A wearer who has lost both arms at the shoulder needs a pair of arm prostheses: a body-powered right arm with a split hook for dependable everyday work, and a powered left arm with a hand for supervised trials of muscle control. With no hands to help, the wearer works everything with the chin, by moving the shoulders (the blades spread by 70 mm), and with six usable muscle signals on the left of the chest and back. A scan of the torso, about 350 mm across the shoulders, is supplied.

The arms are worn over bare or lightly covered skin, indoors and dry, but with sweat. The hook must mount by the common 1/2-20 UNF stud, so that the wearer's other hooks fit. The left arm runs on 11.1 V lithium packs. A stop within reach of the chin must cut all power.

| Target | Value |
|---|---|
| Sets a year | 2 |
| Parts and workshop time, each set | 25,000 dollars at most |
| Mass of the set, with battery | 7 kg at most |
| Width, arms hanging, thumbs forward | 650 mm at most |
| Reach, shoulder to grip | 500 mm at least |
| Load in either hand, at arm's length | 0.5 kg |
| Elbow bend, both arms | 120 degrees at least |
| Left arm from hanging to level | 3 s at most |
| Hook opening | 70 mm at least |
| Chin press on any control | 20 N at most |
| Knock on the arm, fore and aft about the shoulder | holds 40 N m |
| One charge | 1 hour, powered joints moving a tenth of it |
| Supply lost | no loaded joint lets the arm fall |

# The design

I start with the left arm held straight out, because that sizes its shoulder. I allow 0.9 kg for the shoulder drive and upper arm, 0.6 kg for a rotator above the elbow, 1.3 kg for elbow and forearm, and 0.6 kg for the hand. With their levers and 0.5 kg at 595 mm, that makes about 1.24 kg m, or 12 N m. The same sum at the elbow gives 0.44 kg m, or 4.3 N m. The lighter right arm needs about 7 N m at its shoulder.

**Two sockets, because the back has to spread**

One rigid vest would be stiffer, but it would block the shoulder-blade spread that works the right arm. So each arm gets its own socket, joined by 25 mm webbing with an elastic strap behind.

The right socket is nylon, powder printed with a 4 mm wall. The arm's flat seat and the pads for the chin controls grow out of the wall. Injection moulds are out: a simple one at 5,000 dollars, spread over two sets, takes a tenth of the cost aim for one piece. The left socket is 3 mm clear PETG, thermoformed, so I can see how the electrodes sit on the skin. A formed sheet has no bosses, so printed blocks fitted to its curve carry the shoulder bracket.

**What to power at the left shoulder**

Two motors there would be convenient. But a 92 mm gearmotor along the sideways swing axis, where a lock takes 21.5 mm, brings the width from about 585 to 651 mm even with the axis toed in by 20 degrees, before it has any output bearing. It also adds a 300 g motor and its gearing to a set that I expect at 6.3 kg. So the swing is passive and locks, and only the lift is powered.

The same locking unit serves both shoulders. An aluminium rotor runs on two rows of 3 mm balls and carries 36 hardened pins, so it locks every 10 degrees. Six plungers enter between the pins at 20.5 mm radius. At 40 N m each takes 40 / (6 x 0.0205) = 325 N. A 2 mm pin held at both ends over a 4.5 mm gap then sees 325 x 4.5 / 8 = 183 N mm, or 233 MPa. If only two plungers carry, it is 700 MPa, which a hardened pin stands. The plunger's 10 degree flanks keep the load from pushing it back.

For the lift, a strain wave drive would be compact, but it can be driven backwards and would need a brake. I take a worm with a lead angle of 4.8 degrees, which holds by itself. The bronze wheel is fixed to the shoulder and the steel worm walks round it, so the motor lies inside the 75 mm upper arm. The gearmotor's 1.6 N m x 24 x 0.42 gives 16 N m against the 12 needed, and 140 rpm / 24 is 35 degrees a second. One 4 mm pin holds the wheel and ends the lift: 22 N m at the current limit is 1.8 kN at 12.3 mm, or 895 N at each end. Over the 4.8 mm between wheel and ear that bends the pin with at most 895 x 4.8 / 6.28 = 684 MPa, which hardened steel stands.

**The other powered joints**

The elbow must be quick and quiet, and a worm loses over half its power. A frameless motor and a 120 to 1 strain wave set give 0.1 x 120 x 0.7 = 8.4 N m against 4.3. A clutch that blocks back-driving holds the load.

Turning about the upper arm uses the long-cup strain wave set of a bought elbow drive and a plain brushed motor: 0.045 x 121 x 0.7 = 3.8 N m. That is ample with the arm hanging. With upper arm and forearm both level it has to carry the same 4.3 N m, and it has no brake, for mass and length. A power cut can then drop a level forearm, so it needs a clutch that blocks back-driving, like the elbow's, at some cost in both. How it fits between motor and reducer has to be worked out.

The wrist turns endlessly through a slip ring. In the palm, two small gearmotors drive worms for wrist flexion and grasp, each giving 0.15 x 24 x 0.4 = 1.4 N m. Payload and hand need about 0.7 N m at the wrist. At the fingertips 1.4 N m makes about 8.5 N of grip; with rubber sleeves at a friction of 0.8, two sides hold 14 N against a 5 N load.

**One cable for the right arm**

A cable for each function would need several independent body movements, and there is one. So a single cable bends the elbow, turns or flexes the wrist, or opens the hook, depending on what is locked. Elbow and hook together need about 117 mm of travel. A pulley on the control strap doubles the spread, so 59 mm is enough. The price is that the back must pull twice the cable's force.

Three chin levers free shoulder, elbow and wrist. Each draws 7.9 mm of cord; the shoulder lock needs 7.4 and the elbow's full lift 7.8. That leaves too little for stretch, so the levers need a longer tail, whose room has to be worked out. The shoulder lock's spring rises to about 17 N, which is 17 x 23.8 / 33.2 = 12 N at the chin. For shoulder and elbow, a spring wire running round a heart-shaped track latches the lock free on one press and lets it close on the next, so the chin needn't hold the lever. The left shoulder's lock has the same latch, but its cord ends in a pull loop.

Shoulder abduction is a friction hinge: a screw squeezes a slit lug round a bronze bush. The 6 mm plate below it keeps 16 mm of its width beside two screw holes, and sees 208 MPa there if the hinge slips only at 20 N m. It yields at about 275 MPa, so the joint gives before the plate. The elbow has eleven locks over 135 degrees, and clock springs help to lift the forearm. The hook's fingers are 6.5 mm stainless rod, bent and bonded into milled jaws; forging dies make no sense for two sets.

**Making it twice a year**

Joints are turned and milled from aluminium bar, with 7075 where threads, pins or thin walls carry load. Only a few are anodised in the model; against sweat the rest must be too. Axles are alloy steel. The left bracket, forearm plates and humeral plate are bent from plate; the humeral plate's 6061-T6 needs an inside radius of 27 mm. The left upper arm is a turned aluminium tube; the right arm's shells, the covers and the fingers are printed nylon. Motors, reducers, bearings and electrodes are bought.

**Wires and supply**

The 1300 mAh pack sits under a hatch in the forearm, next to the main board, where its leads are short. A second board drives both wrist motors, and a jumper board in the upper arm joins the sensor cable and the two motors there to the main board. Six muscle signals can't steer six joints both ways, so two force pads and a rocker in the socket add to them. White cables pass outside the rotator, which therefore has stops at 120 degrees each way. The chin switch works two transistors in the pack's plus, so a broken switch lead also cuts the power.

**Putting it together**

Each socket is fitted out before its arm goes on, and the locking shoulders are built on the bench. The left arm grows downward from its worm housing: tube, rotator, elbow, forearm frame and boards, wrist, covers, hand. The right arm is hung by pushing its abduction axle through yoke and bush. Cables and wires go in before the parts that cover them, with slack. For service, two screws free the battery hatch, and with hatch, hand and two side screws off, the forearm cover slides off along the arm.

**Check against the brief**

- Two sets a year: met; no piece needs a metal mould or die. The left socket is formed over a block cut to the scan, and a round bar presses the worm cover's bulge into a rubber pad.
- Cost: not costed; prices of the bought parts and the workshop hours have to be added up. Printed shells, one lock design for both shoulders and bought drives serve it.
- Mass: met by estimate as drawn, 6.3 kg; the parts still missing must fit into the other 0.7 kg, and have to be weighed.
- Width: met, about 585 mm.
- Reach: met, 606 mm right and 595 mm left.
- 0.5 kg at arm's length: met at the left lift, elbow, wrist and grip on paper. The humeral rotator is over its continuous torque with upper arm and forearm level, 4.3 N m against 3.8: its clutch must hold that pose, and the motor's heating as it turns there has to be worked out. The right friction hinge and the hook's grip are to be tested.
- Elbow bend: met, 135 degrees on both.
- Left arm to level: 90 / 35 = 2.6 s at the motor's rated 12 V, so about 2.8 s at the pack's 11.1 V; met there. Below 10.3 V the same sum gives over 3 s, so a nearly empty pack misses it: the lift needs a faster gearmotor, within its spare torque, and a test on such a pack.
- Hook opening: met, about 82 mm between the rubber linings at the tips.
- Chin press: 12 N at the shoulder lever before cable friction; all the controls are to be tested.
- Locked shoulder: pins suffice at 40 N m; the whole path through socket and straps is to be tested.
- One charge: met on paper. All six joints together, held to 10 A, take 1.0 Ah in 6 minutes, and the boards about 0.15 Ah, from a new pack's 1.3 Ah. Until the humeral rotator has its clutch, holding a level forearm takes current on top.
- Supply lost: missed at the humeral rotator, which can let a level forearm swing down. The wrist rotator has no brake either; it must be tested with a loaded hand and gets one if it turns. Lift, elbow, wrist flexion and grasp hold at rest; whether jolts make the worms creep is to be tested.
- 11.1 V supply and hook stud: met.
- Chin stop: it cuts every drive and board; its reach is to be tested.
- Indoor use with sweat: to be tested; neither the locks nor the greased shoulder worm have seals. Left open toward the chest, the worm could also draw in a finger or clothing, and worm and carrier pass each other at 1.6 mm. So its cover is 0.4 mm stainless sheet, bulged over the thread and bonded to the housing once the worm is in; it leaves 0.3 mm to the worm and 0.9 mm to the carrier. The wheel's teeth still run into the housing in the open and can pinch a finger, and below the cover loose cloth can wind onto the worm's smooth shank through a 13 mm wide opening. Both need a guard, and how it clears the arm's whole lift has to be worked out.
- Control without hands: missed at the left shoulder's pull loop, the right wrist's flexion catch and the right arm's two friction joints, which need the other arm, a table edge or a helper. The loop must become a fourth chin lever, its reach to be tested; its place among the other three, and its cord's way across two sockets that move apart, have to be worked out. The other three have no cheap cure: may the wearer set them against a table edge or the left arm? Putting on the sockets, tightening the front strap and charging also take a helper: will there be one? The spread suffices at 59 of 70 mm; the doubled pull on the back is to be tested.

Two more trade-offs remain. The right shoulder's swing has no hard stop, only its cables. If it tears the main one, an unlocked forearm drops, so it needs a stop. The left's pin is too weak to copy: 40 N m on an unlocked arm press its 3 x 1.7 mm into the aluminium rotor with 40 / (0.0096 x 3 x 1.7) = 817 MPa, above the yield of about 500, so both shoulders need a stronger stop further out. Its room outside the 60 mm lock ring, clear of the moving arm, has to be worked out. The left arm has no position sensors at its joints, so the wearer steers by eye.

The model that follows still lacks the rotator's clutch, the guard for wheel and shank, the shoulders' stronger stops, the fourth chin lever, the longer lever tails, the faster lift motor and most of the anodising. Its release waits for:

- Safety: the rotator's clutch, the guard for wheel and shank, both shoulders' stops, and the tests of the wrist rotator, the worms, the chin stop's reach and the locked shoulder.
- Use without hands: the fourth chin lever, the longer lever tails and the buyer's answers.
- The other targets: the costing, the final mass, the faster lift, the anodising and the remaining tests above.

design.py (build123d, millimetres) builds the pieces and their assembly, and ends with product, the parts list, where each made piece names the folder of its shop programs. Part 1 of 5:

FILE: design.py
"""Bilateral shoulder-level arm prostheses: a body-powered right arm with a split hook, and a six-motor left arm with a hand."""

import functools
import math
from bisect import bisect
from itertools import accumulate

from build123d import *


# Left and right are the wearer's; +x is his left and -y his front.
# A corner (u, v, size) of an outline or a turned profile (r, z, size) is rounded if size > 0 and chamfered if size < 0.
# A rim is a list of circles (u, v, radius) with a taut line round them, anticlockwise; a negative radius is a hollow.


def polar(radius, *angles):
    return [(radius * math.cos(math.radians(a)), radius * math.sin(math.radians(a))) for a in angles]


def corners(u, v):
    return [(u, v), (-u, v), (-u, -v), (u, -v)]


# ---- Skeleton and pose
SHOULDER_Z = 308.2
RIGHT_SEAT, LEFT_SEAT, LEFT_TOE, LEFT_CLOCK = (-198, 0, 0), (199, 5, 0), 20, -15
R_FLEXION, R_ABDUCTION, R_TURN, R_ELBOW = 20, -2, 15, 81
L_PLANE, L_LIFT, L_TURN, L_ELBOW, L_WRIST, L_EXTENSION, L_OPEN = 15, 10, 6, 92, -7, 15, 4
R_UPPER, R_OFFSET, R_FOREARM = 252, 3, 198
L_UPPER, L_OFFSET, L_FOREARM, L_WRIST_AXIS = 260, 7.5, 202, 240
PLANE_RANGE, LIFT_RANGE, TURN_RANGE, ELBOW_RANGE, BEND_RANGE, GRASP_RANGE = (-15, 160), (-15, 170), (-120, 120), (0, 135), (-30, 30), (-0.5, 37)
ABDUCTION_RANGE, TURNTABLE_RANGE, SUPINATION_RANGE, FLEXION_LOCKS, HOOK_OPENING = (-4, 155), (-90, 90), (-120, 60), (0, 30, 50), 48

# ---- Screws: ISO 261 coarse pitches, ISO 273 clearance holes, ISO 4762 heads
PITCH = {2: 0.4, 2.5: 0.45, 3: 0.5, 4: 0.7, 5: 0.8, 8: 1.25}
CLEARANCE = {2: 2.4, 2.5: 2.9, 3: 3.4, 4: 4.5, 5: 5.5}
CAP_HEAD = {2: 3.8, 2.5: 4.5, 3: 5.5, 4: 7, 5: 8.5}
PIN_OVER = {2: 0.018, 3: 0.018, 4: 0.023, 5: 0.023}  # ISO 286 s6
SUNK_HEAD, BUTTON_HEAD, PILOT_D, RIVET_HEAD, INSERT_SUNK = 2.24, 1.9, 2.3, 7, 0.5

# ---- Sockets. Rows: height, half width, front, back
RIGHT_TORSO = ((-312, 166, -140, 107), (-260, 166, -140, 108), (-200, 169, -136, 112), (-100, 183, -118, 112), (-40, 192, -90, 102), (0, 196, -68, 84), (28, 194, -50, 61), (57, 182, -30, 36))
LEFT_TORSO = ((-300, 166, -140, 107), (-260, 167, -140, 108), (-200, 170, -136, 112), (-100, 172, -118, 112), (-40, 169, -90, 102), (-5, 159, -69, 86), (18, 138, -50, 66), (33, 100, -32, 48), (42, 50, -12, 28))
TORSO_FULLNESS, TORSO_DRAFT, RIGHT_CROWN, RIGHT_WALL, LEFT_WALL = 2.7, 3, 12, 4, 3
RIGHT_TRIM = [(-74, 75), (-225, 75), (-225, -118), (-135, -70, 70), (-86, -82, 30), (-88, -196, 22), (-225, -196), (-225, -308), (-150, -286, 200), (-28, -252, 42), (-28, -48, 60), (-66, 5, 60)]
LEFT_TRIM = [(8, 70), (8, -100, 120), (40, -195, 120), (100, -265, 70), (200, -265), (200, 70)]
NECK_D, NECK_Y = 150, -4
FITTING_GAP, BEDDING = 0.22, 0.3  # fittings and blocks stand off the formed socket by what its wall may run over
SEAT_D, SEAT_WALL, BACKING_D, BACKING_T = 65, 5, 52, 3
SEAT_BOSS = [(0, -44), (46, -44), (51, -13, 30), (SEAT_D / 2, 0), (0, 0)]
STRAP_W, STRAP_T = 25, 1.5  # 25 mm webbing
FRONT_STRAP, REAR_STRAP, CONTROL_STRAP = ((-78, -186), (98, -206)), ((-68, -150), (68, -150)), ((70, -70), (14, -62))  # ends as x, z
BUCKLE = [(-16, -17, 3), (2, -17, 3), (8, -7, 4), (8, 7, 4), (2, 17, 3), (-16, 17, 3)]
STRAP_FOLD = [(-16, 0.6), (-11, 0.6, 1.5), (-11, 6, 1.5), (-17, 6, 4), (-46, -2.4), (-45.5, -4.6), (-30, -1), (-16.5, 4.5), (-12.5, 4.5), (-12.5, 2.1), (-16, 2.1)]
STRAP_TAB, TAB_T, WAIST_SLOT = [(0, 0, 10), (20, -15, 2), (20, 15, 2)], 2, ((-45, -247), (-63, -242))
# Fittings on the sockets: a point near the wall, and the way that the fitting's x points
CHIN_SPOTS = {"elbow": ((-95, -60, 0), (0.62, 0.3, 0.72)), "wrist": ((-76, -84, -33), (0.68, 0.2, 0.7)), "shoulder": ((-122, 6, 58), (1, -0.1, 0))}
BACK_RETAINER_SPOT, CORD_END_SPOT, RETAINER_H, PULLEY_LIFT = ((-110, 95, -40), (-1, 0, 0.4)), ((-95, 100, -72), (-1, 0, 0)), 9.5, 2.8
ELECTRODE_SPOTS = [(43, -92, -42), (50, -99, -61), (80, -81, -32), (82, -105, -79), (99, -106, -91), (40, -111, -83), (88, -114, -112), (106, -111, -124)]
AMPLIFIER_SPOTS = [((86, -70, -14), (0.6, 0, -0.8)), ((124, -68, -29), (1, 0.3, 0.1)), ((114, -88, -62), (1, 0, -0.5)), ((110, -42, 14), (1, 0, -0.2)), ((125, 72, -20), (1, 0, 0)), ((116, 97, -146), (1, 0, 0))]
DOME_SPOTS = [(150, 62, -45), (138, 78, -55), (148, 70, -170), (148, 70, -195)]  # deltoid and latissimus
REFERENCE_SPOT = (68, 80, -15)  # ties the skin over the shoulder blade to the amplifiers' common ground
PAD_SPOTS, ROCKER_SPOT, SWITCH_LEAD_SPOT, LEAD_HOLE_X = [(150, -45, -40), (100, 72, -5)], (102, 30, 30), ((102, 50, 14), (1, -0.4, 0)), 25
CUT_OFF_SPOT, JUNCTION_SPOT = ((72, -52, 10), (0.75, -0.3, -0.5)), ((104, -4, 32), (1, -0.25, 0))

# ---- Chin lever: x toward the paddle, z away from the socket
CHIN_L, CHIN_W, CHIN_H, CHIN_PAD, CHIN_T, CHIN_SWING = 34, 32, 14, 1.5, 4, 19
CHIN_PIVOT, CHIN_TAIL, CHIN_SCREWS = (13, 8), (-10.5, 4.1), [(0, 10), (0, -10)]  # the tail rises 7.9, straight along its cord
CHIN_LEVER = [(*CHIN_TAIL, 2.5), (CHIN_TAIL[0], 2.55, 2.5), (*CHIN_PIVOT, 4.45), (36, 7, -4), (52, 13, 2), (34, 13, 2), (*CHIN_PIVOT, 4.45), (-7.3, 9, -3.1)]
CHIN_WINDOW, ROLLER_AT, ADJUSTER_Z = (8, 24), (6.3, 3.8), 3.5
CHIN_ROLLER = [(1.05, -3.8), (3.4, -3.8, -0.3), (3.4, -1), (2.4, -1), (2.4, 1), (3.4, 1), (3.4, 3.8, -0.3), (1.05, 3.8)]  # turns the cord out through the side
PADDLE_AT, PADDLE_D, PADDLE_SLOT = (46, 0, 12), 40, CHIN_T + 0.3  # epoxy fills the slot round the lever

# ---- Locking shoulder: z outward from its seat, y up
LOCK_D, WIRE_WAY, LOCK_BASE_T, LOCK_FLOOR, LOCK_FACE = 60, 15, 3, 9, 21.5
LOCK_THREAD, LOCK_PITCH = 56, 0.75
BALL_D, BALL_R, BALL_COUNT, BALL_ROWS = 3, 24.8, 51, (10.52, 15.52)
RACE_R, RACE_BORE = 0.52 * BALL_D, 26.32  # four hard-anodised grooves, which the balls touch at 45 degrees
LOCK_PINS, LOCK_PIN_R, PLUNGERS, PLUNGER_Z, PLUNGER_W = 36, 20.5, 6, 11.3, 4
LOCKED_R, FREE_R, CAM_SWING, CAM_ARM, CAM_D, CAM_Z, CAM_T = 12.6, 10.2, 22, 19.5, 32, 3.1, 2
(CAM_HEAD,) = polar(CAM_ARM, CAM_SWING / 2)
PULL, PULLER_X, PULLER_W, PULLER_PIN_Y, PULLER_END, LOCK_CABLE_Z, CABLE_STOP_Y = 2 * CAM_HEAD[1], 20.6, 8, -13, -31, 6.6, -49
LOCK_SCREWS, ROTOR_SCREWS = polar(21, 72, 144, 216, 288), corners(12, 7)
BASE_SCREWS, BASE_DOWELS, SPANNER_HOLES, RING_SCREW_Z = polar(21, 108, 252), polar(22, 45, 180), polar(26.6, 0, 180), 13.3
STOP_TOP, STOP_SCREWS = 8.6, [(PULLER_X + s * 5.5, CABLE_STOP_Y - 3.5) for s in (1, -1)]
LOCK_STOP_R, LOCK_STOP_ANGLE = 9.6, 30
LOCK_BASE = [(0, 0, 28.5), (STOP_SCREWS[1][0], STOP_SCREWS[1][1], 4.5), (STOP_SCREWS[0][0], STOP_SCREWS[0][1], 4.5)]
STATOR = [(7, 3), (27.4, 3), (27.4, 6.5), (28, 6.5), (28, 11), (27.4, 11.6), (27.4, 14.7), (25.8, 14.7), (25.8, 15.2), (7, 15.2, -0.3)]
ROTOR = [(7, 15.5), (21.8, 15.5), (21.8, 11), (18.8, 11), (18.8, 9.3), (23.28, 9.3, -0.3), (23.28, 12.04, RACE_R), (25.8, 12.04), (25.8, 14), (23.28, 14, RACE_R), (23.28, LOCK_FACE, -0.5), (7, LOCK_FACE, -0.5)]
LOCK_RING = [(28, 7), (LOCK_D / 2, 7, -0.4), (LOCK_D / 2, 19, 2), (23.7, 19, -0.3), (23.7, 17.04), (RACE_BORE, 17.04, RACE_R), (RACE_BORE, 15), (28.2, 15), (28.2, 11.6), (28, 11.6)]
PLUNGER = [(10.2, -2), (17.6, -2), (19.2, -0.96, 2), (21.2, -0.61), (21.2, 0.61), (19.2, 0.96, 2), (17.6, 2), (10.2, 2)]  # a 10 degree wedge, which load can't push back
# Coil springs: wire, outside diameter, active coils, free length, fitted length
LOCK_SPRING, BAR_SPRING, CATCH_SPRING = (0.7, 6.5, 7, 20.5, PULLER_END - CABLE_STOP_Y), (0.5, 5, 7, 15, 13), (0.5, 4, 8, 13, 11)

# ---- Alternator: the tip of a spring wire runs round a heart in a flat track, u across and v along the stroke
# One pull leaves the tip in the heart's notch, 5.9 along, with the lock free. The next lets it spring out and run home.
ALTERNATOR_TRACK = [(-1.7, -0.7, 0.55), (0.9, -0.7, 0.55), (4.35, 5.7, 0.55), (4.35, 8.4, 0.55), (2, 8.4, 0.55), (2, 6.85), (1.75, 6.85), (1.1, 8.4, 0.55), (-0.9, 8.4, 0.55)]
ALTERNATOR_HEART = [(-0.4, 0.9, 0.1), (3.2, 6.05), (3.2, 6.5), (3.05, 6.5), (2.55, 5.7, 0.55), (0.8, 5.35, 0.52), (0.8, 6.2), (0.35, 6.3)]
TRACK_DEPTH, WIRE_D, WIRE_L, WIRE_TIP, WIRE_BEND_R, WIRE_SEAT = 1, 0.8, 32.5, 2, 1.2, 4
LOCK_WIRE, ELBOW_WIRE = (19.2, -24.5, 2), (7.5, -19.1, 9.5)  # where the wire bends

# ---- Right abduction hinge
HINGE_Y, HINGE_Z, LUG_W, LUG_R, YOKE_W, CLAMP_Y = 12, 33, 14, 9.5, 28, 21
LUG = [(HINGE_Y - LUG_R, LOCK_FACE), (26, LOCK_FACE), (26, HINGE_Z + LUG_R, 1), (HINGE_Y - LUG_R, HINGE_Z + LUG_R, LUG_R)]
YOKE_L, YOKE_SLANT, YOKE_SCREWS = 44, 30, [(u, v) for u in (23, 31, 39) for v in (7.5, -7.5)]
HUMERAL_T, HUMERAL_BENDS, HUMERAL_SCREWS, HUMERAL_SEAT = 6, [(54, YOKE_SLANT)], (78, 116, 140), -9
HUMERAL_FLAT = [(18, -12.5, 2), (150, -12.5, 6), (150, 12.5, 6), (18, 12.5, 2)]

# ---- Right upper arm and elbow: z up from the elbow axis. Rows: z, x from, x to, y from, y to, fullness, widest line
R_UPPER_ROWS = ((45, -35, 35, -35, 35, 2, 0), (60, -35, 35, -35, 35, 2, 0), (110, -36, 35, -35.5, 35.5, 2, 0), (150, -35, 31, -34, 34, 2, 0), (180, -34, 17, -30, 30, 2.1, 0), (203, -32, -4, -23, 23, 2.4, 0))
SHELL_WALL, TURNTABLE_SCREW_Z, TURNTABLE_SCREWS, ELBOW_CABLE_Y, RETAINER_Z, RETAINER_ANGLE = 2.2, 50, (30, 150, 270), -22, 122, 208
TURNTABLE = [(8.98, 43.5, -0.5), (35, 43.5, -0.3), (35, 45), (32.4, 45), (32.4, 54, -0.6), (26, 54), (26, 50), (8.98, 50, -0.3)]  # 70 mm adult turntable
ELBOW_HEAD = [(0, 35), (30.4, 35, -0.5), (30.4, 42, -0.3), (7.97, 42), (7.97, 49, -0.6), (0, 49)]
CHEEK_X, CHEEK_T, CHEEK_SCREW_Y, BAR_PIVOT, BAR_T, BAR_LIFT, BAR_SPRING_Y, ANCHOR_Z = 8, 6, 13, (18.5, 19), 5, 11, -13, 38.5
ELBOW_CHEEK = [(-7, -11, 11), (7, -11, 11), (23, 14, 6), (23, 35), (-23, 35), (-23, 14, 6)]
SECTOR_R, NOTCHES, NOTCH_W = 20, 11, 2.2
SECTOR = [(5, -7.9, -0.3), (8.5, -7.9, -0.3), (8.5, -2.5, 1), (SECTOR_R, -2.5), (SECTOR_R, 2.5), (8.5, 2.5, 1), (8.5, 7.9, -0.3), (5, 7.9, -0.3)]
LOCK_BAR = [(-25, 21.5, 1), (-1.1, 21.5, 1.1), (-0.95, 17.6), (0.95, 17.6), (1.1, 21.5, 1.1), (12, 21.5, 2), (15.5, 15, 3), (22.5, 15, 3), (22.5, 25, 4), (-17, 25, 1.1), (-17, 27.9), (-19.5, 27.9), (-21, 25.5, 1.1), (-25, 25.5, 1)]
BAR_TAB, BAR_TAB_X = [(-18, 25), (-18, 12.5, 1.1), (-22.3, 12.5, 1), (-22.3, 8, 3), (-18.5, -1.2, 1), (-10.3, 2.8, 1), (-12, 12, 6), (-12, 25)], (3.4, 6.4)  # carries the alternator's track
ELBOW_CAP = [(0, -28.7), (28.7, -28.7, 28.7), (28.7, 12, 30), (32.5, 33, 20), (32.5, 42), (30.5, 42), (30.5, 33, 20), (27.2, 12, 30), (27.2, -27.2, 27.2), (0, -27.2)]
SADDLE_X, SADDLE_T, SADDLE_SCREWS, SADDLE_SEAT, TAB_SEAT, AXLE_FLATS, AXLE_END = 29.5, 3, (28, 40, 47), 35.5, 36.7, 7, 32.3
ELBOW_AXLE = [(0, -AXLE_END), (4.98, -AXLE_END, -0.3), (4.98, AXLE_END, -0.3), (0, AXLE_END)]
CABLE_POST = [(0, 35.2), (2.764, 35.2, -0.4), (2.764, 42), (3.2, 42), (3.2, 57, -0.4), (0, 57)]  # seats the lock cable's housing, and stops the turntable

# ---- Right forearm, wrist and hook: z toward the tip, y up
R_FOREARM_ROWS = ((-22, -35, 35, -33, 32, 2.4, 0), (0, -36, 36, -34, 33, 2.4, 0), (45, -36, 36, -33, 32, 2.4, 0), (100, -32, 32, -30, 29, 2.2, 0), (160, -26.5, 26.5, -26, 25.5, 2, 0), (R_FOREARM, -24, 24, -24, 24, 2, 0))
R_FOREARM_TRIM = [(-45, -4), (-18, -20, 18), (17, -20, 17), (17, 24, 20), (45, 70), (45, 210), (-45, 210)]
R_CROOK = (74, 40, [(1.3, 13), (7.5, 21.5, 40), (16.6, 40.5), (40, 17), (40, -25.7)])  # room for the flexed upper arm: across, start, notch in the side walls
SHEAVE_AT, WRIST_SCREWS, INDEX_R, WRIST_STOP_R, COIL_R = (19, 40), (30, 270, 330), 16, 20.5, 9.2
INDEX_STEP, HOUSING_SEAT_Z = 20, 167  # between the wrist's lock holes; where its release cable's housing ends
WRIST_BEARINGS, SPINDLE_SHOULDER_R, SPRING_LEG_R, DRUM_FLANGE_Z = (-9, 1), 7, 13, -28.5  # two bearings 6801, one from each face
WRIST_BODY = [(10.495, -9, -0.3), (21.6, -9, -0.6), (21.6, 0), (25, 0, -0.4), (25, 6, 1.5), (10.495, 6, -0.3), (10.495, WRIST_BEARINGS[1]), (9.5, WRIST_BEARINGS[1]), (9.5, WRIST_BEARINGS[0] + 5), (10.495, WRIST_BEARINGS[0] + 5)]  # 50 mm adult wrist
DOME_Z, SWIVEL_Z, SWIVEL_W, SWIVEL_R, SWIVEL_L, SWIVEL_STOP_R = 7, 22, 17, 12, 22, 6.5
WRIST_DOME = [(0, -37), (5.995, -37, -0.6), (5.995, -1), (SPINDLE_SHOULDER_R, -1), (SPINDLE_SHOULDER_R, 0), (23, 0, -0.4), (23, 38, 21), (0, 38)]  # its spindle is g6 in the bearings
WRIST_DRUM = [(6.015, -37, -0.3), (8, -37, -0.3), (8, -31), (11, -31), (11, DRUM_FLANGE_Z), (SPINDLE_SHOULDER_R, DRUM_FLANGE_Z), (SPINDLE_SHOULDER_R, -16.1), (6.015, -16.1, -0.3)]  # arbor of the pronation spring
CATCH_PIVOT, CATCH_ANGLE, CATCH_SWING, CATCH_SPRING_Z, CATCH_T = (-17, 16), 147, 11, 7.5, 4
WRIST_CATCH = [(-31, 4.8, 1), (-23, 4.8), (-23, 10.5, 1.6), (-13.5, 13, 2), (-13.5, 24, 6), (-9, 31.7, 0.5), (-13.5, 34.5, 1), (-19.5, 25, 6), (-22, 19, 3), (-31, 13, 1)]
STUD_D, STUD_PITCH = 12.7, 1.27  # 1/2-20 UNF terminal device stud
STUD_SCREW_Z, STUD_SLOT_X = -4.5, 4.5  # a set screw in a slot clocks the hook
HOOK_PIVOT, HOOK_T, HOOK_SLANT, HOOK_ROOT, THUMB_POST, POST_L = (-8, 14), 12, 3.4, (9, 31), (38, 26.4), 10
RETURN_ANGLE, RETURN_Z, RETURN_ON_JAW = 210, 10, (-9, 22)  # the two screws of the band that extends the wrist
HOOK_BLANK = [(0, -10), (STUD_D / 2, -10, -0.9), (STUD_D / 2, -3), (5.4, -3), (5.4, 0), (9, 0, -0.4), (9, 4), (16.5, 9), (16.5, 44, -3), (0, 44)]
MOVING_JAW = [(-15.5, 6.5, 7.5), (-1, 6.5, 7), (3, 19, 3), (42, 23, 3.5), (42, 30.5, 3.5), (15, 27, 1.6), (15, 44, 2), (0.05, 44), (0.05, 24.5, 1.6), (-15.5, 20.5, 7)]
ROD_D, LINING_D, HOOK_SHANK, HOOK_BEND_R, HOOK_TIP = 6.5, 8, 56, 28, 14

# ---- Left bracket, in the flat: x from the top flange down to the foot
BRACKET_T, BRACKET_CENTRE, BRACKET_BENDS, STRUT_HALF = 5, 63, [(28, 90), (122, 25), (157, -25)], 17
BRACKET_FLAT = [(0, -20, 5), (36, -20), (48, -30, 12), (80, -30, 20), (100, -STRUT_HALF, 15), (208, -STRUT_HALF, 8), (208, STRUT_HALF, 8), (100, STRUT_HALF, 15), (80, 30, 20), (48, 30, 12), (36, 20), (0, 20, 5)]
FLANGE_SCREWS, FOOT_SCREWS, PAD_SCREWS = [(10, 11), (10, -11)], [(183, 0), (200, -8)], [(183, -10), (200, 1)]
BLOCK_SPOTS = [(156, 11, -10), (162, 29, -10), (141, 16, 13), (145, 34, 9)]

# ---- Worm drives: the wheel turns about y, the worm lies along z at +x, its motor at -z
WHEEL_TEETH, WORM_QUOTIENT, BIG_MODULE, SMALL_MODULE = 24, 12, 1.5, 0.8  # lead angle 4.8 degrees: self-locking
BIG_CENTRES, SMALL_CENTRES = (m * (WHEEL_TEETH + WORM_QUOTIENT) / 2 for m in (BIG_MODULE, SMALL_MODULE))
LEAD_ANGLE, BACKLASH = math.degrees(math.atan(1 / WORM_QUOTIENT)), 0.1  # backlash in modules
BIG_WORM = [(0, -44), (6.005, -44, -0.5), (6.005, -36), (7.5, -36), (7.5, -18), (6.9, -18), (6.9, -10), (7.5, -10), (10.5, -8.2), (10.5, 8), (7, 9.95), (2.98, 9.95), (2.98, 16, -0.5), (0, 16)]
SMALL_WORM = [(0, -15.8), (3.003, -15.8, -0.3), (3.003, -9), (3.6, -9), (3.6, -6), (5.6, -4.8), (5.6, 5), (3.6, 6.2), (1.98, 6.2), (1.98, 10.2, -0.3), (0, 10.2)]
BIG_THREAD, SMALL_THREAD = (-10, 10), (-6, 6.2)
WORM_COVER_X, WORM_COVER_T, WORM_COVER_R, WORM_COVER_HALF = 34.7, 0.4, 10.8, 8.4  # on the housing's chest side, 0.3 off the thread and 0.9 off the carrier
FLATS_PLAY, WHEEL_PLAY = 0.2, 0.24  # of a motor's flats in the worm's slot; of a wheel's hub between the flanges of its bushes
HOB_R, WHEEL_FACE, WHEEL_RIM = WORM_QUOTIENT / 2 + 1.25, 7, WHEEL_TEETH / 2 + 1.6  # in modules
THROAT_CENTRE = WHEEL_TEETH / 2 + 1 + HOB_R


def wheel_blank(module, bore, hub, room):
    face, r, half = WHEEL_FACE * module / 2, WHEEL_RIM * module, (room - WHEEL_PLAY) / 2
    return [(bore / 2, -half, -0.3), (hub / 2, -half, -0.3), (hub / 2, -face), (r, -face), (r, face), (hub / 2, face), (hub / 2, half, -0.3), (bore / 2, half, -0.3)]


BIG_WHEEL, SMALL_WHEEL = wheel_blank(BIG_MODULE, 12, 32, 17), wheel_blank(SMALL_MODULE, 6, 12, 12)
# The wheels are sectors: these outlines are milled away. The hand wheel's flanks meet stop pins at the ends of its range
SECTOR_HALF, WHEEL_STOP_R = 67.5, 8.6
BIG_TRIM = [(*polar(r, -angle)[0], *size) for r, angle, *size in ((30, 37.5), (14, 37.5, 3.1), (16.1, 66, 4), (16.1, 85, 4), (12, 135, 10), (10.8, 172.5, 3.1), (30, 172.5), (60, 105))]
SMALL_TRIM = [polar(14, SECTOR_HALF)[0], (-14, 14), (-14, -14), polar(14, -SECTOR_HALF)[0], (*polar(6.6, -SECTOR_HALF)[0], 1.6), (-6.1, -6.1, 6), (-6.1, 6.1, 6), (*polar(6.6, SECTOR_HALF)[0], 1.6)]
WHEEL_STOPS = polar(WHEEL_STOP_R, *(s * (SECTOR_HALF + BEND_RANGE[1] + math.degrees(math.asin(1.52 / WHEEL_STOP_R))) for s in (-1, 1)))
KEY_SEATS = {10: (3, 3.2)}  # DIN 6885: shaft, then key size and the seat's distance from the axis

# ---- Left shoulder and upper arm: z up from the lifting axis, x toward the chest, y forward
LIFT_Y, LIFT_Z, CARRIER_TOP, CARRIER_FLOOR, EAR_X, EAR_T, EAR_SCREWS, CORD_ANCHORS = -16, 64.5, LOCK_FACE + 11, LOCK_FACE + 3, 13.2, 7, (-12, -2), [(-17, 17), (17, 17)]
# One pin through both ears holds the wheel against turning, and stops the housing's cheeks at both ends of the lift
LIFT_PIN_R, LIFT_PIN_ANGLE, EAR_TOP = 12.3, 75, LIFT_Z + 11
(LIFT_PIN,) = polar(LIFT_PIN_R, LIFT_PIN_ANGLE)
LIFT_STOPS, EAR_PIN = polar(LIFT_PIN_R, LIFT_PIN_ANGLE + LIFT_RANGE[0] + 0.8, LIFT_PIN_ANGLE + LIFT_RANGE[1] - 0.8), (LIFT_Y + LIFT_PIN[1], LIFT_Z - LIFT_PIN[0])
CARRIER = [(7.5, LOCK_FACE), (28, LOCK_FACE, -0.5), (28, CARRIER_TOP, 2), (7.5, CARRIER_TOP)]
EAR = [(-19, CARRIER_FLOOR), (3.5, CARRIER_FLOOR), (3.5, 35, 10), (1, LIFT_Z, 8), (LIFT_Y + 6, EAR_TOP, 8), (-28.5, EAR_TOP, 8), (-19, 35, 10)]
HOUSING_SIDE = [(32.7, -25, 2), (31.7, 14, 3), (14, 14, 3), (*LIFT_STOPS[0], -2.2), (0, 0, 10), (*LIFT_STOPS[1], -2.2), (-3.6, -17.3, 2), (-3.6, -25, 2)]
HOUSING_HUB, HUB_SLOTS, WINDOW_TOP = [(L_OFFSET, 0, 25), (34.7, -12, 2), (34.7, 12, 2)], (-26, -32), 11
HOUSING_W, HOUSING_GAP, HUB_MOUTH, HUB_TOP, CAP_TOP, CAP_LOW = 26, 19, 13, -21.5, -36, -49
HUB_SCREWS, HUB_DOWELS, CORD_SCREWS, HUB_WAY = [(10, 17.5), (10, -17.5), (-14, 13), (-14, -13)], [(-3, 17), (-20, 0)], [(-20.5, 8.6), (-20.5, -8.6)], (-3, -6)
ARM_CAP = [(0, CAP_LOW), (35.85, CAP_LOW, -0.6), (35.85, -43), (37.5, -43), (37.5, -40.8), (36.9, -40.8), (36.9, -39.8), (37.5, -39.8), (37.5, CAP_TOP, 3), (0, CAP_TOP)]
LIFT_MOTOR_SCREWS = polar(9, 45, 135, 225, 315)
TUBE_D, TUBE_WALL, TUBE_TOP, TUBE_LOW, TUBE_SCREWS, TUBE_SCREW_Z = 75, 1.5, -43, -192, (0, 180, 240, 300), (-46, -151.5)
TUBE_WAYS, PLUG_WAY = [(85, -84), (85, -110)], 13  # wire holes: angle, height; the largest plug passes them
TUBE_PAD, TUBE_PAD_ANGLE = [(TUBE_D / 2 + 0.1, -82), (42, -79, 2), (42, -63, 2), (TUBE_D / 2 + 0.1, -60)], -12

# ---- Humeral rotator
TURN_RATIO, GEAR_D, GEAR_W, SPLINE_D, SPLINE_BORE, GEAR_SCREWS = 120, 60, 6.5, 43.2, 11, polar(27, *range(0, 360, 60))
ROTATOR_GEAR_Z, ROTATOR_LID_Z, ROTATOR_BEARING_Z, TURN_STOP_R, BAND_SCREWS, BAND_SCREW_Z = -200, -155, -187, 32, (30, 150, 210, 330), -218.5
ROTATOR_SLEEVE = [(28, TUBE_LOW, -0.3), (35.85, TUBE_LOW, -0.4), (35.85, -148, -0.6), (34, -148, -0.3), (34, -176), (32.99, -177), (32.99, -177.9), (33.8, -177.9), (33.8, -179), (32.99, -179), (32.99, -187), (31.3, -187), (31.3, -187.7), (28, -187.7)]
ROTATOR_LID = [(4, -157, -0.3), (SPLINE_BORE / 2 - 0.015, -157, -0.3), (SPLINE_BORE / 2 - 0.015, -155), (33.97, -155, -0.5), (33.97, -148, -0.3), (27, -148), (27, -151), (4, -151, -0.3)]
ROTATOR_BAND = [(34, -222, -0.4), (36, -222, -0.4), *((r, z + up) for z in (-211, -199.5, -196.5) for r, up in ((36, 0), (35.6, 0), (35.6, 1), (36, 1))), (36, -192.5, -0.5), (26.5, -192.5), (26.5, -187), (25.01, -187), (25.01, -179), (24.3, -179), (24.3, -177.9), (25.01, -177.9), (25.01, -176, -0.5), (22.5, -176), (22.5, -200), (30.02, -200), (30.02, -203, -0.3), (34, -203)]
ROTATOR_PLATE = [(0, -224), (36, -224, -0.5), (36, -222), (33.97, -222), (33.97, -215, -0.5), (29, -215), (29, -221), (0, -221)]
TURN_MOTOR_SCREWS, NECK_SCREWS = polar(10, *range(0, 360, 60)), corners(5, 20)
BOARD_T, JUMPER_SIZE, JUMPER_X, JUMPER_Z, JUMPER_HOLES = 1.6, (22, 44), -15, -144, [(5, 18), (5, -18)]
JUMPER_PLUGS = {"sensors": (0, -9.5), "power": (0, 0), "signals": (0, 9.5), "shoulder": (-4.5, -17.3), "rotator": (-4.5, 17.3)}

# ---- Left elbow: z along its axis from the ring gear's seat, y up
ELBOW_RATIO, ELBOW_MID, NECK_TOP, NECK_T, MOTOR_WAY_Z = 120, 1.5, 36, 19, 24.8
CAP_SCREWS, CAP_POSTS = [(29.3, 30.5), (-29.3, 30.5)], [(20, 31), (-20, 31)]
OUTPUT_SCREWS, PLATE_SCREWS = polar(9.5, *range(0, 360, 60)), polar(9.5, *range(30, 360, 60))
PILOT_Z = -24.9  # the pilot bearing stands 1.5 proud of the hub and centres the flexspline
STOP_LUG_R, STOP_LUG_Z = 21, (-33.3, -30.9)  # the forearm plate's edges meet this lug at both ends of the range
ELBOW_HOUSING = [(17, STOP_LUG_Z[0]), (STOP_LUG_R, STOP_LUG_Z[0]), (STOP_LUG_R, STOP_LUG_Z[1]), (22, STOP_LUG_Z[1], -0.5), (22, -24.5), (25, -24.5, -0.5), (25, -8), (32.5, -8), (32.5, 11), (30.02, 11, -0.5), (30.02, 0), (23, 0, -0.5), (23, -22.9), (18.49, -22.9, -0.4), (18.49, -29.9), (17, -29.9)]
OUTPUT_HUB = [(0, -34.3), (4.98, -34.3, -0.4), (4.98, -31.5), (12.505, -31.5, -0.4), (12.505, -22.9), (13.6, -22.9), (13.6, -21.4), (5.495, -21.4, -0.3), (5.495, PILOT_Z), (4.5, PILOT_Z), (4.5, PILOT_Z - 1), (0, PILOT_Z - 1)]
MOTOR_HOUSING = [(20.02, 6.5, -0.5), (29.98, 6.5, -0.4), (29.98, 10), (22, 10), (22, 33.5, -0.6), (3.98, 33.5), (3.98, 37.4, -0.4), (0, 37.4), (0, 32), (12.02, 32), (12.02, 28, -0.3), (19, 28), (19, 21.3), (20.02, 21.3)]
MOTOR_SHAFT = [(0, PILOT_Z + 0.2), (2.503, PILOT_Z + 0.2, -0.3), (2.503, PILOT_Z + 5), (3.2, PILOT_Z + 5), (3.2, -2), (5, -2), (5, 0), (3.99, 0), (3.99, 31, -0.4), (0, 31)]
ROTOR_SLEEVE = [(4.03, 11.2, -0.3), (8.48, 11.2, -0.4), (8.48, 23.3), (9.5, 23.3), (9.5, 24.3), (5.98, 24.3), (5.98, 27, -0.3), (4.03, 27)]
L_CAP_ROWS = ((-35, -24.5, 24.5, -16.5, 16.5, 2.8, 0), (-25, -29.5, 29.5, -24.5, 24.5, 3, 0), (-15, -32, 32, -31.5, 31.5, 3.3, 0), (0, -32.5, 32.5, -35, 35, 3.5, 0), (18, -32.5, 32.5, -35, 35, 3.2, 0), (29, -32.6, 32.6, -35, 35, 2.5, 0), (35.7, -34, 34, -35.5, 35.5, 2.05, 0))

# ---- Left forearm and wrist rotator: z toward the hand, y up
L_FOREARM_ROWS = ((-24, -39, 39, -38, 34, 3.2, 0), (10, -39.5, 39.5, -39.5, 35, 3.2, 0), (50, -39.5, 39.5, -43, 35, 3, 0), (90, -37, 37, -42.5, 33, 2.8, 0), (130, -32.5, 32.5, -36.5, 30, 2.4, 0), (170, -27.5, 27.5, -28, 27, 2.2, 0), (L_FOREARM, -25, 25, -25, 25, 2, 0))
L_FOREARM_TRIM = [(-55, -22), (19.5, -22, 19.5), (19.5, 26, 20), (50, 85), (50, 210), (-55, 210)]
L_CROOK = (79, 48, [(14, 24.2), (22.4, 46), (45, 23.4), (45, -6.8)])
COVER_WALL, COVER_SEAT, COVER_SCREW_Z, HATCH_Z, HATCH_SIZE, HATCH_SCREWS = 2, 39, 26, 56, (34, 73), [(23.5, 82), (-23.5, 82)]
FRAME_X, FRAME_T, FRAME_BENDS = 33, 3, [(40, -6.5), (158, 6.5)]
FRAME_FLAT = [(-15, -15, 15), (20, -15, 20), (34, -10, 20), (178, -10, 3), (178, 10, 3), (34, 10, 20), (20, 15, 20), (-15, 15, 15)]
TRAY_SCREWS, FRAME_END_SCREWS = [(66, 0), (110, 0)], [(172, 5), (172, -5)]
TRAY_Y, TRAY_RIB, BATTERY_SIZE, BATTERY_Z = -8, (16.3, 19.3), (35, 22, 68), 82
CHARGE_X, CHARGE_AT = 22, (-16, 125)  # charging socket
MAIN_SIZE, MAIN_AT, MAIN_HOLES = (36, 86), (0, 0, 115), [(14, 39), (-14, 39), (14, -9), (-14, -9)]
MAIN_PLUGS = {"power": (-7.5, 28), "phases": (4.2, 28), "signals": (0, 39), "halls": (14, 29), "wrist": (-7, -38), "battery": (12.4, -37.6)}
WRIST_PLUGS = {"main": (-6, -14), "rotator": (-9, 14.6), "hand": (10.5, -14)}
WRIST_BOARD_SIZE, WRIST_BOARD_AT, WRIST_BOARD_HOLES = (34, 36), (0, 13.6, 124), [(14, 0), (-14, 0)]
WRIST_HOUSING = [(2.5, 164), (22.5, 164, -0.5), (22.5, 201, -0.5), (20.49, 201, -0.3), (20.49, 199.1), (21.2, 199.1), (21.2, 198), (20.49, 198), (20.49, 190), (19.5, 190), (19.5, 180), (2.5, 180)]
WRIST_SPINDLE = [(17.5, 182, -0.3), (19, 182), (19, 189), (13.8, 189), (13.8, 190), (12.51, 190), (12.51, 212, -0.5), (6.21, 212, -0.3), (6.21, 187), (17.5, 187)]
WRIST_MODULE, PINION_TEETH, RING_TEETH = 0.7, 13, 44
WRIST_CENTRES, WRIST_MOTOR_Z, WRIST_MOTOR_SCREWS = WRIST_MODULE * (RING_TEETH - PINION_TEETH) / 2, 177, [(6, 0), (-6, 0)]
WRIST_RING = [(13.5, 182), (17.54, 182), (17.54, 187, -0.3), (13.5, 187)]
PINION_R = WRIST_MODULE * (PINION_TEETH + 2) / 2
PINION_BORE, PINION_FLAT = 3.04, 1.02  # slides onto the motor's D shaft as far as the flat goes
WRIST_PINION = [(1, 181.5), (PINION_R, 181.5), (PINION_R, 186.5), (1, 186.5)]
COUPLING_SCREW_Z = 208.3
COUPLING = [(12.54, 198, -0.3), (14, 198), (14, 202.5), (23.5, 202.5), (23.5, 205, -0.3), (16, 205), (16, 247), (0, 247), (0, 213), (12.54, 213)]

# ---- Hand: z toward the fingers from the wrist axis, x to its back, y to the thumb
CASE_W, CASE_GAP, CASE_SCREWS = 20, 14, [(1.5, -16), (1.5, -24)]
WORM_CASE = [(-2, -27, 2), (24.4, -27), (24.4, -9), (21, -4, 3), (21, 11.5, -2), (-7, 11.5, 4), (-7, -10.5, 4), (-2, -14.5, 4)]
THRUST_Z, RING_GROOVE = -14, (13.8, 1.05)  # the worm's bearing lies between a shoulder and a snap ring
THUMB_AXIS, FINGER_AXIS, GRASP_Y, CRANK_R, CRANK_W = (-8.4, 34), (9, 98), 23, 10, 5.6
FINGER_PITCH, KNUCKLE_D, KNUCKLE_W, THUMB_Y, SHELL_SCREWS = 20, 18, 14, 46.5, [(-13, 70), (-13, 82)]
# Rows of the glove shells: z, y from, y to, -x from, -x to, fullness of palm and back, parting
HAND_ROWS = ((-10, -27, 27, -27, 27, (2, 2), 2), (6, -28, 32, -27.5, 25, (2.4, 2.4), 2), (22, -31, 40, -28.5, 22.5, (3.4, 2.8), 2), (38, -35, 41, -28.5, 21.5, (4, 2.8), 2), (62, -39, 41, -26.5, 14.5, (3.2, 3.4), 2), (82, -40.5, 40.5, -22.5, 8, (3, 4), 2), (96, -40.5, 40.5, -21, 6.5, (3.5, 5), 2))
HAND_WALL, KNUCKLE_NOTCH = 1.8, (12, 33.5, 88.5)  # the corner of the notches that the outer knuckles turn in
# Rows of the digits along the line from knuckle to tip, which bows away from the grip
FINGER_ROWS = ((0, -5.5, 5.5, -5, 6), (8, -5.9, 5.9, -5, 11), (18, -7.3, 7.3, -2, 14), (30, -7.5, 7.5, 0, 16), (42, -7, 7, 0, 15), (54, -6.6, 6.6, -2, 12), (68, -6, 6, -6, 7))
THUMB_ROWS = ((0, -4, 4, -7, 7), (10, -4.6, 4.6, -5, 16), (24, -11, 3, 5, 25), (42, -27, -9, 9, 27), (62, -36, -18, 6, 23), (80, -42, -26, -2, 13), (94, -44, -30, -7, 6))
SLEEVE_T, FINGER_SLEEVE_X, THUMB_SLEEVE_X, TIP_R = 1, 18, 44, 6  # the glove's rubber-coated fingers, and where they begin
# Each finger's scale, and how far its tip leans toward the thumb's side
FINGERS = {"Index finger": (1, -10), "Middle finger": (1, -5.5), "Ring finger": (0.97, -1), "Little finger": (0.88, 3.5)}
FINGER_SET, THUMB_SET = 61, 25.5


# ======== Features. These work on the part that is being built.

ADD, CUT, KEEP = Mode.ADD, Mode.SUBTRACT, Mode.INTERSECT
WAY = {"x": Vector(1, 0, 0), "y": Vector(0, 1, 0), "z": Vector(0, 0, 1)}
X, Y, Z = WAY.values()
CENTRE = [(0, 0)]


def point(axis, u, v, w):
    """The point w along the axis, with u and v on the other two axes in the order x, y, z."""
    return Vector({"x": (w, u, v), "y": (u, w, v), "z": (u, v, w)}[axis])


def across(axis, w):
    return {"x": Plane.YZ.offset(w), "y": Plane.XZ.offset(-w), "z": Plane.XY.offset(w)}[axis]


def closed(bits):
    """The sketch inside a chain of corners: each a point, a chamfer's two points or an arc's three."""
    with BuildSketch() as sketch:
        with BuildLine():
            for bit, after in zip(bits, bits[1:] + bits[:1]):
                if len(bit) > 1:
                    (Line if len(bit) == 2 else ThreePointArc)(*bit)
                if (bit[-1] - after[0]).length > 1e-6:
                    Line(bit[-1], after[0])
        make_face()
    return sketch.sketch


def outline(points):
    bits = []
    for before, (u, v, *size), after in zip(points[-1:] + points[:-1], points, points[1:] + points[:1]):
        here = Vector(u, v)
        a, b = ((Vector(p[:2]) - here).normalized() for p in (before, after))
        half = math.radians(a.get_angle(b)) / 2
        if not size:
            bits.append([here])
        elif size[0] < 0:
            bits.append([here - a * size[0], here - b * size[0]])
        else:
            leg, rise = size[0] / math.tan(half), size[0] / math.sin(half) - size[0]
            bits.append([here + a * leg, here + (a + b).normalized() * rise, here + b * leg])
    return closed(bits)


def rim(circles):
    def normal(a, b):
        return math.degrees(math.atan2(b[1] - a[1], b[0] - a[0]) - math.acos((a[2] - b[2]) / math.dist(a[:2], b[:2])))

    bits = []
    for before, here, after in zip(circles[-1:] + circles[:-1], circles, circles[1:] + circles[:1]):
        start = normal(before, here)
        turn = (normal(here, after) - start) % math.copysign(360, here[2])
        bits.append([Vector(here[:2]) + Vector(p) for p in polar(here[2], start, start + turn / 2, start + turn)])
    return closed(bits)


def rect(u0, u1, v0, v1, *size):
    return [(u0, v0, *size), (u1, v0, *size), (u1, v1, *size), (u0, v1, *size)]


def slot(a, b, width):
    return rim([(*a, width / 2), (*b, width / 2)])


def arc_slot(radius, start, end, width):
    with BuildSketch() as sketch:
        SlotArc(Edge.make_three_point_arc(*polar(radius, start, (start + end) / 2, end)), width)
    return sketch.sketch


def slab(shape, w0, w1, axis="z", mode=ADD):
    """Extrudes an outline or a sketch from w0 to w1 along the axis."""
    sketch = outline(shape) if isinstance(shape, list) else shape
    extrude(across(axis, w0) * sketch, w1 - w0, dir=WAY[axis], mode=mode)


def turned(profile, mode=ADD):
    revolve(Plane.XZ * outline(profile), Axis.Z, mode=mode)


def rod(d, w0, w1, spots=CENTRE, axis="z", mode=ADD):
    add([Solid.make_cylinder(d / 2, w1 - w0, Plane(point(axis, *spot, w0), z_dir=WAY[axis])) for spot in spots], mode=mode)


def on(side, w, spots=CENTRE):
    """Places on the face at w that looks toward side ("+x" to "-z"), each with its z out of that face."""
    return [Location(Plane(point(side[1], *spot, w), z_dir=WAY[side[1]] * (1 if side[0] == "+" else -1))) for spot in spots]


def around(radius, z, angles):
    return [Rot(Z=a) * Pos(radius, 0, z) * Rot(Y=90) for a in angles]


def holes(kind, d, depth, places, through=False, sink=0, pitch=0, plain=False):
    """Cuts a hole of this kind (drill, ream or tap) below each place. A blind thread's core runs two pitches deeper. plain: the countersink is drawn already."""
    core = [((d - pitch) / 2, -depth), ((d - pitch) / 2, -depth - 2 * pitch)] if pitch and not through else []
    mouth = [(sink / 2, 0), (d / 2, (d - sink) / 2)] if sink and not plain else [(d / 2, 0)]
    side = [(0, 0), *mouth, (d / 2, -depth), *core]
    cutter = Solid.revolve((Plane.XZ * outline([*side, (0, side[-1][1])])).face(), 360, Axis.Z)
    add([place * cutter for place in places], mode=CUT)


def drilled(d, depth, places, through=True):
    holes("drill", d, depth, places, through)


def reamed(d, depth, places, through=True):
    holes("ream", d, depth, places, through)


def tapped(d, depth, places, through=False, pitch=0):
    holes("tap", d, depth, places, through, pitch=pitch or PITCH[d])


def countersunk(d, depth, places):
    holes("drill", CLEARANCE[d], depth, places, True, sink=SUNK_HEAD * d)


def hub_keyway(shaft, z0, z1):
    key, seat = KEY_SEATS[shaft]
    slab(rect(0, seat + key + 0.2, -key / 2, key / 2), z0, z1, mode=CUT)


def shaft_keyway(shaft, z0, z1):
    key, seat = KEY_SEATS[shaft]
    slab(slot((0, z0), (0, z1), key), seat, shaft, "x", CUT)


def bar_profile(d, z0, z1, edge=0.4):
    return [(0, z0), (d / 2, z0, -edge), (d / 2, z1, -edge), (0, z1)]


def tooth_half(module, teeth, backlash, r):
    """Half the angle of an involute tooth of 20 degrees, at the radius r."""
    pitch_r, pressure = module * teeth / 2, math.radians(20)
    roll = math.acos(min(pitch_r * math.cos(pressure) / r, 1))
    return math.degrees((math.pi * module / 2 - backlash) / (2 * pitch_r) + math.tan(pressure) - pressure - math.tan(roll) + roll)


def teeth_outline(module, teeth, backlash, tip=1.0, root=1.25):
    """Involute teeth, with one tooth centred on +x."""
    pitch_r = module * teeth / 2
    base, low, high = pitch_r * math.cos(math.radians(20)), pitch_r - root * module, pitch_r + tip * module
    radii, bits = (max(base, low), (max(base, low) + high) / 2, high), []
    for k in range(teeth):
        up, down = ([Vector(polar(r, 360 * k / teeth + s * tooth_half(module, teeth, backlash, r))[0]) for r in (low, *radii)] for s in (-1, 1))
        bits += [up[:1], up[1:], down[:0:-1], down[:1]]
    return closed(bits)


def bend_rule(t):
    """Inside radius, and the neutral line as a share of the thickness. Plate of 6 mm is 6061-T6, which needs a wider bend."""
    return (t, 0.38) if t < 4 else (1.5 * t, 0.43) if t < 6 else (4.5 * t, 0.5)


def bend_allowance(angle, t):
    radius, k = bend_rule(t)
    return math.radians(abs(angle)) * (radius + k * t)


def bend_axis(x, angle, t):
    radius = bend_rule(t)[0]
    return Axis((x - bend_allowance(angle, t) / 2, 0, t + radius if angle > 0 else -radius), (0, -math.copysign(1, angle), 0))


def leaves(bends, t):
    """Where each flat stretch of a strip goes when it is bent across x."""
    places = [Location()]
    for x, angle in bends:
        centre = bend_axis(x, angle, t).position
        places.append(places[-1] * Pos(centre) * Rot(Y=-angle) * Pos(-centre) * Pos(-bend_allowance(angle, t), 0, 0))
    return places


def folded(flat, bends, t):
    blank = Solid.extrude(outline(flat).face(), (0, 0, t))
    marks = [-500, *(x + s * bend_allowance(a, t) / 2 for x, a in bends for s in (-1, 1)), 500]
    for k, place in enumerate(leaves(bends, t)):
        leaf = blank & Solid.make_box(marks[2 * k + 1] - marks[2 * k], 200, 20, Plane((marks[2 * k], -100, -5)))
        add(place * leaf)
        if k < len(bends):
            add(place * Solid.revolve(leaf.faces().sort_by(Axis.X)[-1], abs(bends[k][1]), bend_axis(*bends[k], t)))


# ======== Sculpted bodies

def section(x, y0, y1, z0, z1, n, mid, slope, side):
    """The outline across X at x: y0 to y1 wide at height mid, z0 to z1 high. n: 2 an ellipse, 3 full, 6 nearly square; (above, below) if they differ. Both halves lean in from mid by slope, the draft."""
    y, half, edges = (y0 + y1) / 2, (y1 - y0) / 2, []
    for high, power in zip((z1 - mid, z0 - mid), n if isinstance(n, tuple) else (n, n)):
        if abs(high) < 1e-6:
            edges.append(Edge.make_line((x, y1, mid), (x, y0, mid)))
            continue
        lean = min(slope * abs(high), 0.6 * half)
        turns = [k * math.pi / 400 for k in range(401)]
        rise = [abs(math.sin(t)) ** (2 / power) if 0 < k < 400 else 0 for k, t in enumerate(turns)]
        fine = [Vector(x, y + (half - lean * r) * math.copysign(abs(math.cos(t)) ** (2 / power), math.cos(t)), mid + high * r) for t, r in zip(turns, rise)]
        run = [0, *accumulate((b - a).length for a, b in zip(fine, fine[1:]))]
        spots = [(bisect(run, s := run[-1] * k / 12) - 1, s) for k in range(1, 12)]
        points = [fine[0], *(fine[i] + (fine[i + 1] - fine[i]) * ((s - run[i]) / (run[i + 1] - run[i])) for i, s in spots), fine[-1]]
        ways = [Vector(0, -lean, way * high).normalized() * (run[-1] / 12) for way in (1, -1)]
        edges.append(Edge.make_spline(points, ways, parameters=list(range(13)), scale=False))
    return Wire([edges[side < 0], Edge.make_line((x, y0, mid), (x, y1, mid))] if side else edges)


def rounded(s, depth, how):
    """Rows that close the end s over depth: a "dome", a barrel about "y" or "z" (which narrows at its tip, for draft), or "flat" with an edge of that radius."""
    x, y0, y1, z0, z1, n, mid = s
    y, out = (y0 + y1) / 2, []
    for f in (0.12, 0.2, 0.3, 0.4, 0.5, 0.6, 0.7, 0.8, 0.87, 0.93, 0.97, 0.99, 1):
        fy, fz = {"dome": (f, f), "y": (1, f), "z": (f, 1 - (1 - f) ** 4 * 1.3), "flat": (1, 1)}[how]
        edge = abs(depth) * (1 - f) * (how == "flat")
        out.append((x + depth * (1 - math.sqrt(1 - f * f)), y + (y0 - y) * fy + edge, y + (y1 - y) * fy - edge, mid + (z0 - mid) * fz + edge, mid + (z1 - mid) * fz - edge, n, mid))
    return out


def even(rows):
    """Rows at even steps, on curves that pass through the given ones and never overshoot them: a loft through uneven sections bulges."""
    flat = [(*r[:5], *(r[5] if isinstance(r[5], tuple) else (r[5], r[5])), r[6]) for r in rows]
    steps = [math.hypot(b[0] - a[0], max(abs(v - u) for u, v in zip(a[1:5], b[1:5]))) for a, b in zip(flat, flat[1:])]
    rates = [[(v - u) / h for u, v in zip(a, b)] for a, b, h in zip(flat, flat[1:], steps)]
    slopes = [rates[0], *([2 * p * q / (p + q) if p * q > 0 else 0 for p, q in zip(a, b)] for a, b in zip(rates, rates[1:])), rates[-1]]
    out, count = [], min(max(round(sum(steps) / 15), 20), 40)
    for i in range(count):
        s, k = i * sum(steps) / (count - 1), 0
        while k < len(steps) - 1 and s > steps[k]:
            s, k = s - steps[k], k + 1
        t, h = s / steps[k], steps[k]
        r = [(1 + 2 * t) * (1 - t) ** 2 * a + t * (1 - t) ** 2 * h * p + t * t * (3 - 2 * t) * b + t * t * (t - 1) * h * q for a, b, p, q in zip(flat[k], flat[k + 1], slopes[k], slopes[k + 1])]
        out.append((*r[:5], (r[5], r[6]), r[7]))
    return out

def laid(rows, wall, start, end, past):
    rows = [(*r[:5], r[5] if len(r) > 5 else 2.5, r[6] if len(r) > 6 else (r[3] + r[4]) / 2) for r in rows]
    if wall:
        slope = lambda k, i: (rows[min(k + 1, len(rows) - 1)][i] - rows[max(k - 1, 0)][i]) / (rows[min(k + 1, len(rows) - 1)][0] - rows[max(k - 1, 0)][0])
        rows = [(r[0], *(r[i] + wall * math.hypot(1, slope(k, i)) * (1 if i % 2 else -1) for i in range(1, 5)), *r[5:]) for k, r in enumerate(rows)]
    for way, how in ((1, start), (-1, end)):
        first, rest = (rows[0], rows[1:]) if way > 0 else (rows[-1], rows[-2::-1])
        first = (first[0] + way * (wall if how else -past * bool(wall)), *first[1:])
        rows = ((rounded(first, way * max(how[0] - wall, 1), how[1]) if how else [first]) + rest)[::way]
    return even(rows)


def body(rows, wall=0.0, start=None, end=None, side=0, past=1.0, draft=1.5, at=Plane.XY):
    """A smooth solid along X through rows (x, y0, y1, z0, z1, n, mid); n and mid may be left off; mid = z0 (a flat bottom) is for solid bodies with square or dome ends only.
    start, end: (depth, "dome", "y", "z" or "flat") closes that end inside the first or last x, round or with an edge radius, and the next row lies further in than depth; None cuts it square and leaves it open.
    With wall: the room inside, which runs past an open end. side: 1 or -1 gives only what lies above or below mid; a room then reaches 1 past it, so that a half shell is the one less the other. at: where X, Y and Z lie."""
    rows = [(*r[:6], r[6] - side * bool(wall)) for r in laid(rows, wall, start, end, past)]
    near = [(rows[max(k - 1, 0)], rows[min(k + 1, len(rows) - 1)]) for k in range(len(rows))]
    steep = [min(math.hypot(1, max(abs(b[1] - a[1]), abs(b[2] - a[2])) / (b[0] - a[0])), 4) for a, b in near]
    return Solid.make_loft([at * section(*r, math.tan(math.radians(draft)) * s, side) for r, s in zip(rows, steep)])


UPRIGHT = Plane((0, 0, 0), (0, 0, 1), (-1, 0, 0))  # rows along z, parted across x
LENGTHWISE = Plane((0, 0, 0), (0, 0, 1), (0, 1, 0))  # rows along z, with x across and y high
FACING_LEFT, FACING_RIGHT = Location(Plane((0, 0, 0), (0, 1, 0), (1, 0, 0))), Location(Plane((0, 0, 0), (0, -1, 0), (-1, 0, 0)))
FLIP = Rot(X=180)


@functools.cache
def limb(rows, wall=0.0):
    return body(rows, wall, draft=0, at=LENGTHWISE)


@functools.cache
def torso(side, inside=False):
    """The wearer's right (-1) or left (1) half, as the outside or the inside of its socket."""
    rows, wall, crown = (RIGHT_TORSO, RIGHT_WALL, (RIGHT_CROWN, "dome")) if side < 0 else (LEFT_TORSO, LEFT_WALL, None)
    return body([(z, front, back, -w, w, TORSO_FULLNESS, 0) for z, w, front, back in rows], wall * inside, end=crown, side=-side, draft=TORSO_DRAFT, at=UPRIGHT)


def skin(side, inside):
    return max(torso(side, inside).faces(), key=lambda f: f.area)


@functools.cache
def left_sheet(over=0):
    return Solid.thicken(skin(1, True), LEFT_WALL + over)


@functools.cache
def on_socket(near, heading=(1, 0.01, 0), inside=False):
    """The place on a socket's outer wall next to a point, or on the inner wall below it; z points outward."""
    left = near[0] > 0
    face = skin(1, True) if left else skin(-1, False)
    spot = face.closest_points(near)[0]
    out = face.normal_at(spot)
    wall = LEFT_WALL + FITTING_GAP if left else skin(-1, True).distance_to(spot)
    along = Vector(heading) - out * out.dot(Vector(heading))
    return Location(Plane(spot + out * (wall * left - (wall + 0.1) * inside), along, out))


def strap_places(ends, front, count=6):
    (x0, z0), (x1, z1) = ends
    places = []
    for k in range(count):
        x, z = x0 + (x1 - x0) * k / (count - 1), z0 + (z1 - z0) * k / (count - 1)
        hits = [p for p, _ in torso(1 if x > 0 else -1, True).find_intersection_points(Axis((x, 0, z), Y))]
        places.append((tuple((min if front else max)(hits, key=lambda p: p.Y)), (x1 - x0, 0, z1 - z0)))
    return places


def rivet_spots():
    front, rear, control = strap_places(FRONT_STRAP, True), strap_places(REAR_STRAP, False), strap_places(CONTROL_STRAP, False)
    return {-1: [front[0], rear[0]], 1: [front[-1], rear[-1], control[0]]}


def chin_place(lock):
    return on_socket(*CHIN_SPOTS[lock]) * Pos(Z=CHIN_PAD)


LEFT_MOUNT = Pos(LEFT_SEAT) * Rot(Z=-LEFT_TOE)
BRACKET_LEAVES = leaves(BRACKET_BENDS, BRACKET_T)
BRACKET_SEAT = BRACKET_LEAVES[1] * Location(Plane((BRACKET_CENTRE, 0, 0), (0, -1, 0), (0, 0, -1)))  # the lock's seat, on the bracket
BRACKET_PLACE = LEFT_MOUNT * FACING_LEFT * BRACKET_SEAT.inverse()
FOOT_SPOTS = [tuple((BRACKET_PLACE * BRACKET_LEAVES[3] * Pos(*p, 15)).position) for p in PAD_SCREWS]


def lead_hole(spot):
    return on_socket(tuple((on_socket(*spot) * Pos(X=LEAD_HOLE_X)).position))


def sunk(*spot):
    """The top of a head that lies just under a socket's skin side."""
    return on_socket(*spot, inside=True) * FLIP * Pos(Z=-0.3)


def skin_sinks(d, head, spots):
    """Holes through a socket's curved wall, countersunk on the skin side."""
    mouths, sink = [sunk(*spot) * Pos(Z=0.6) for spot in spots], head + 1.2
    cone = Solid.make_loft([Wire.make_circle(r, Plane.XY.offset(r - sink / 2)) for r in (sink / 2, sink / 4 + 0.5, 1)])
    add([mouth * cone for mouth in mouths], mode=CUT)
    holes("drill", d, RIGHT_WALL + 1.5, mouths, True, sink=sink, plain=True)


# ======== Sockets and harness


def make_right_socket():
    seat = Pos(RIGHT_SEAT) * FACING_RIGHT
    with BuildPart() as socket:
        add(torso(-1, False))
        add(seat * lathe_part(SEAT_BOSS))
        with Locations(*(chin_place(lock) * Pos(Z=-6) for lock in CHIN_SPOTS)):
            Box(CHIN_L, CHIN_W, 12)
        add(torso(-1, True), mode=CUT)
        slab(RIGHT_TRIM, -200, 200, "y", KEEP)
        with Locations(*(chin_place(lock) * Pos(Z=6) for lock in CHIN_SPOTS)):
            Box(CHIN_L + 1, CHIN_W + 1, 12, mode=CUT)
        with Locations(seat * Pos(Z=-SEAT_WALL - 15)):
            Cylinder(BACKING_D / 2 + 0.5, 30, mode=CUT)
        drilled(WIRE_WAY, SEAT_WALL, [seat])
        drilled(CLEARANCE[4], SEAT_WALL, [seat * Pos(p) for p in LOCK_SCREWS])
        chin_screws = [chin_place(lock) * Pos(p) for lock in CHIN_SPOTS for p in CHIN_SCREWS]
        drilled(CLEARANCE[3], RIGHT_WALL, chin_screws)
        drilled(6.4, 12, [p * Pos(Z=-RIGHT_WALL) for p in chin_screws])
        skin_sinks(4.1, RIVET_HEAD, rivet_spots()[-1])
        skin_sinks(CLEARANCE[4], SUNK_HEAD * 4, (BACK_RETAINER_SPOT, CORD_END_SPOT))
        slab(slot(*WAIST_SLOT, 4), -200, -100, "x", CUT)
    return socket.part
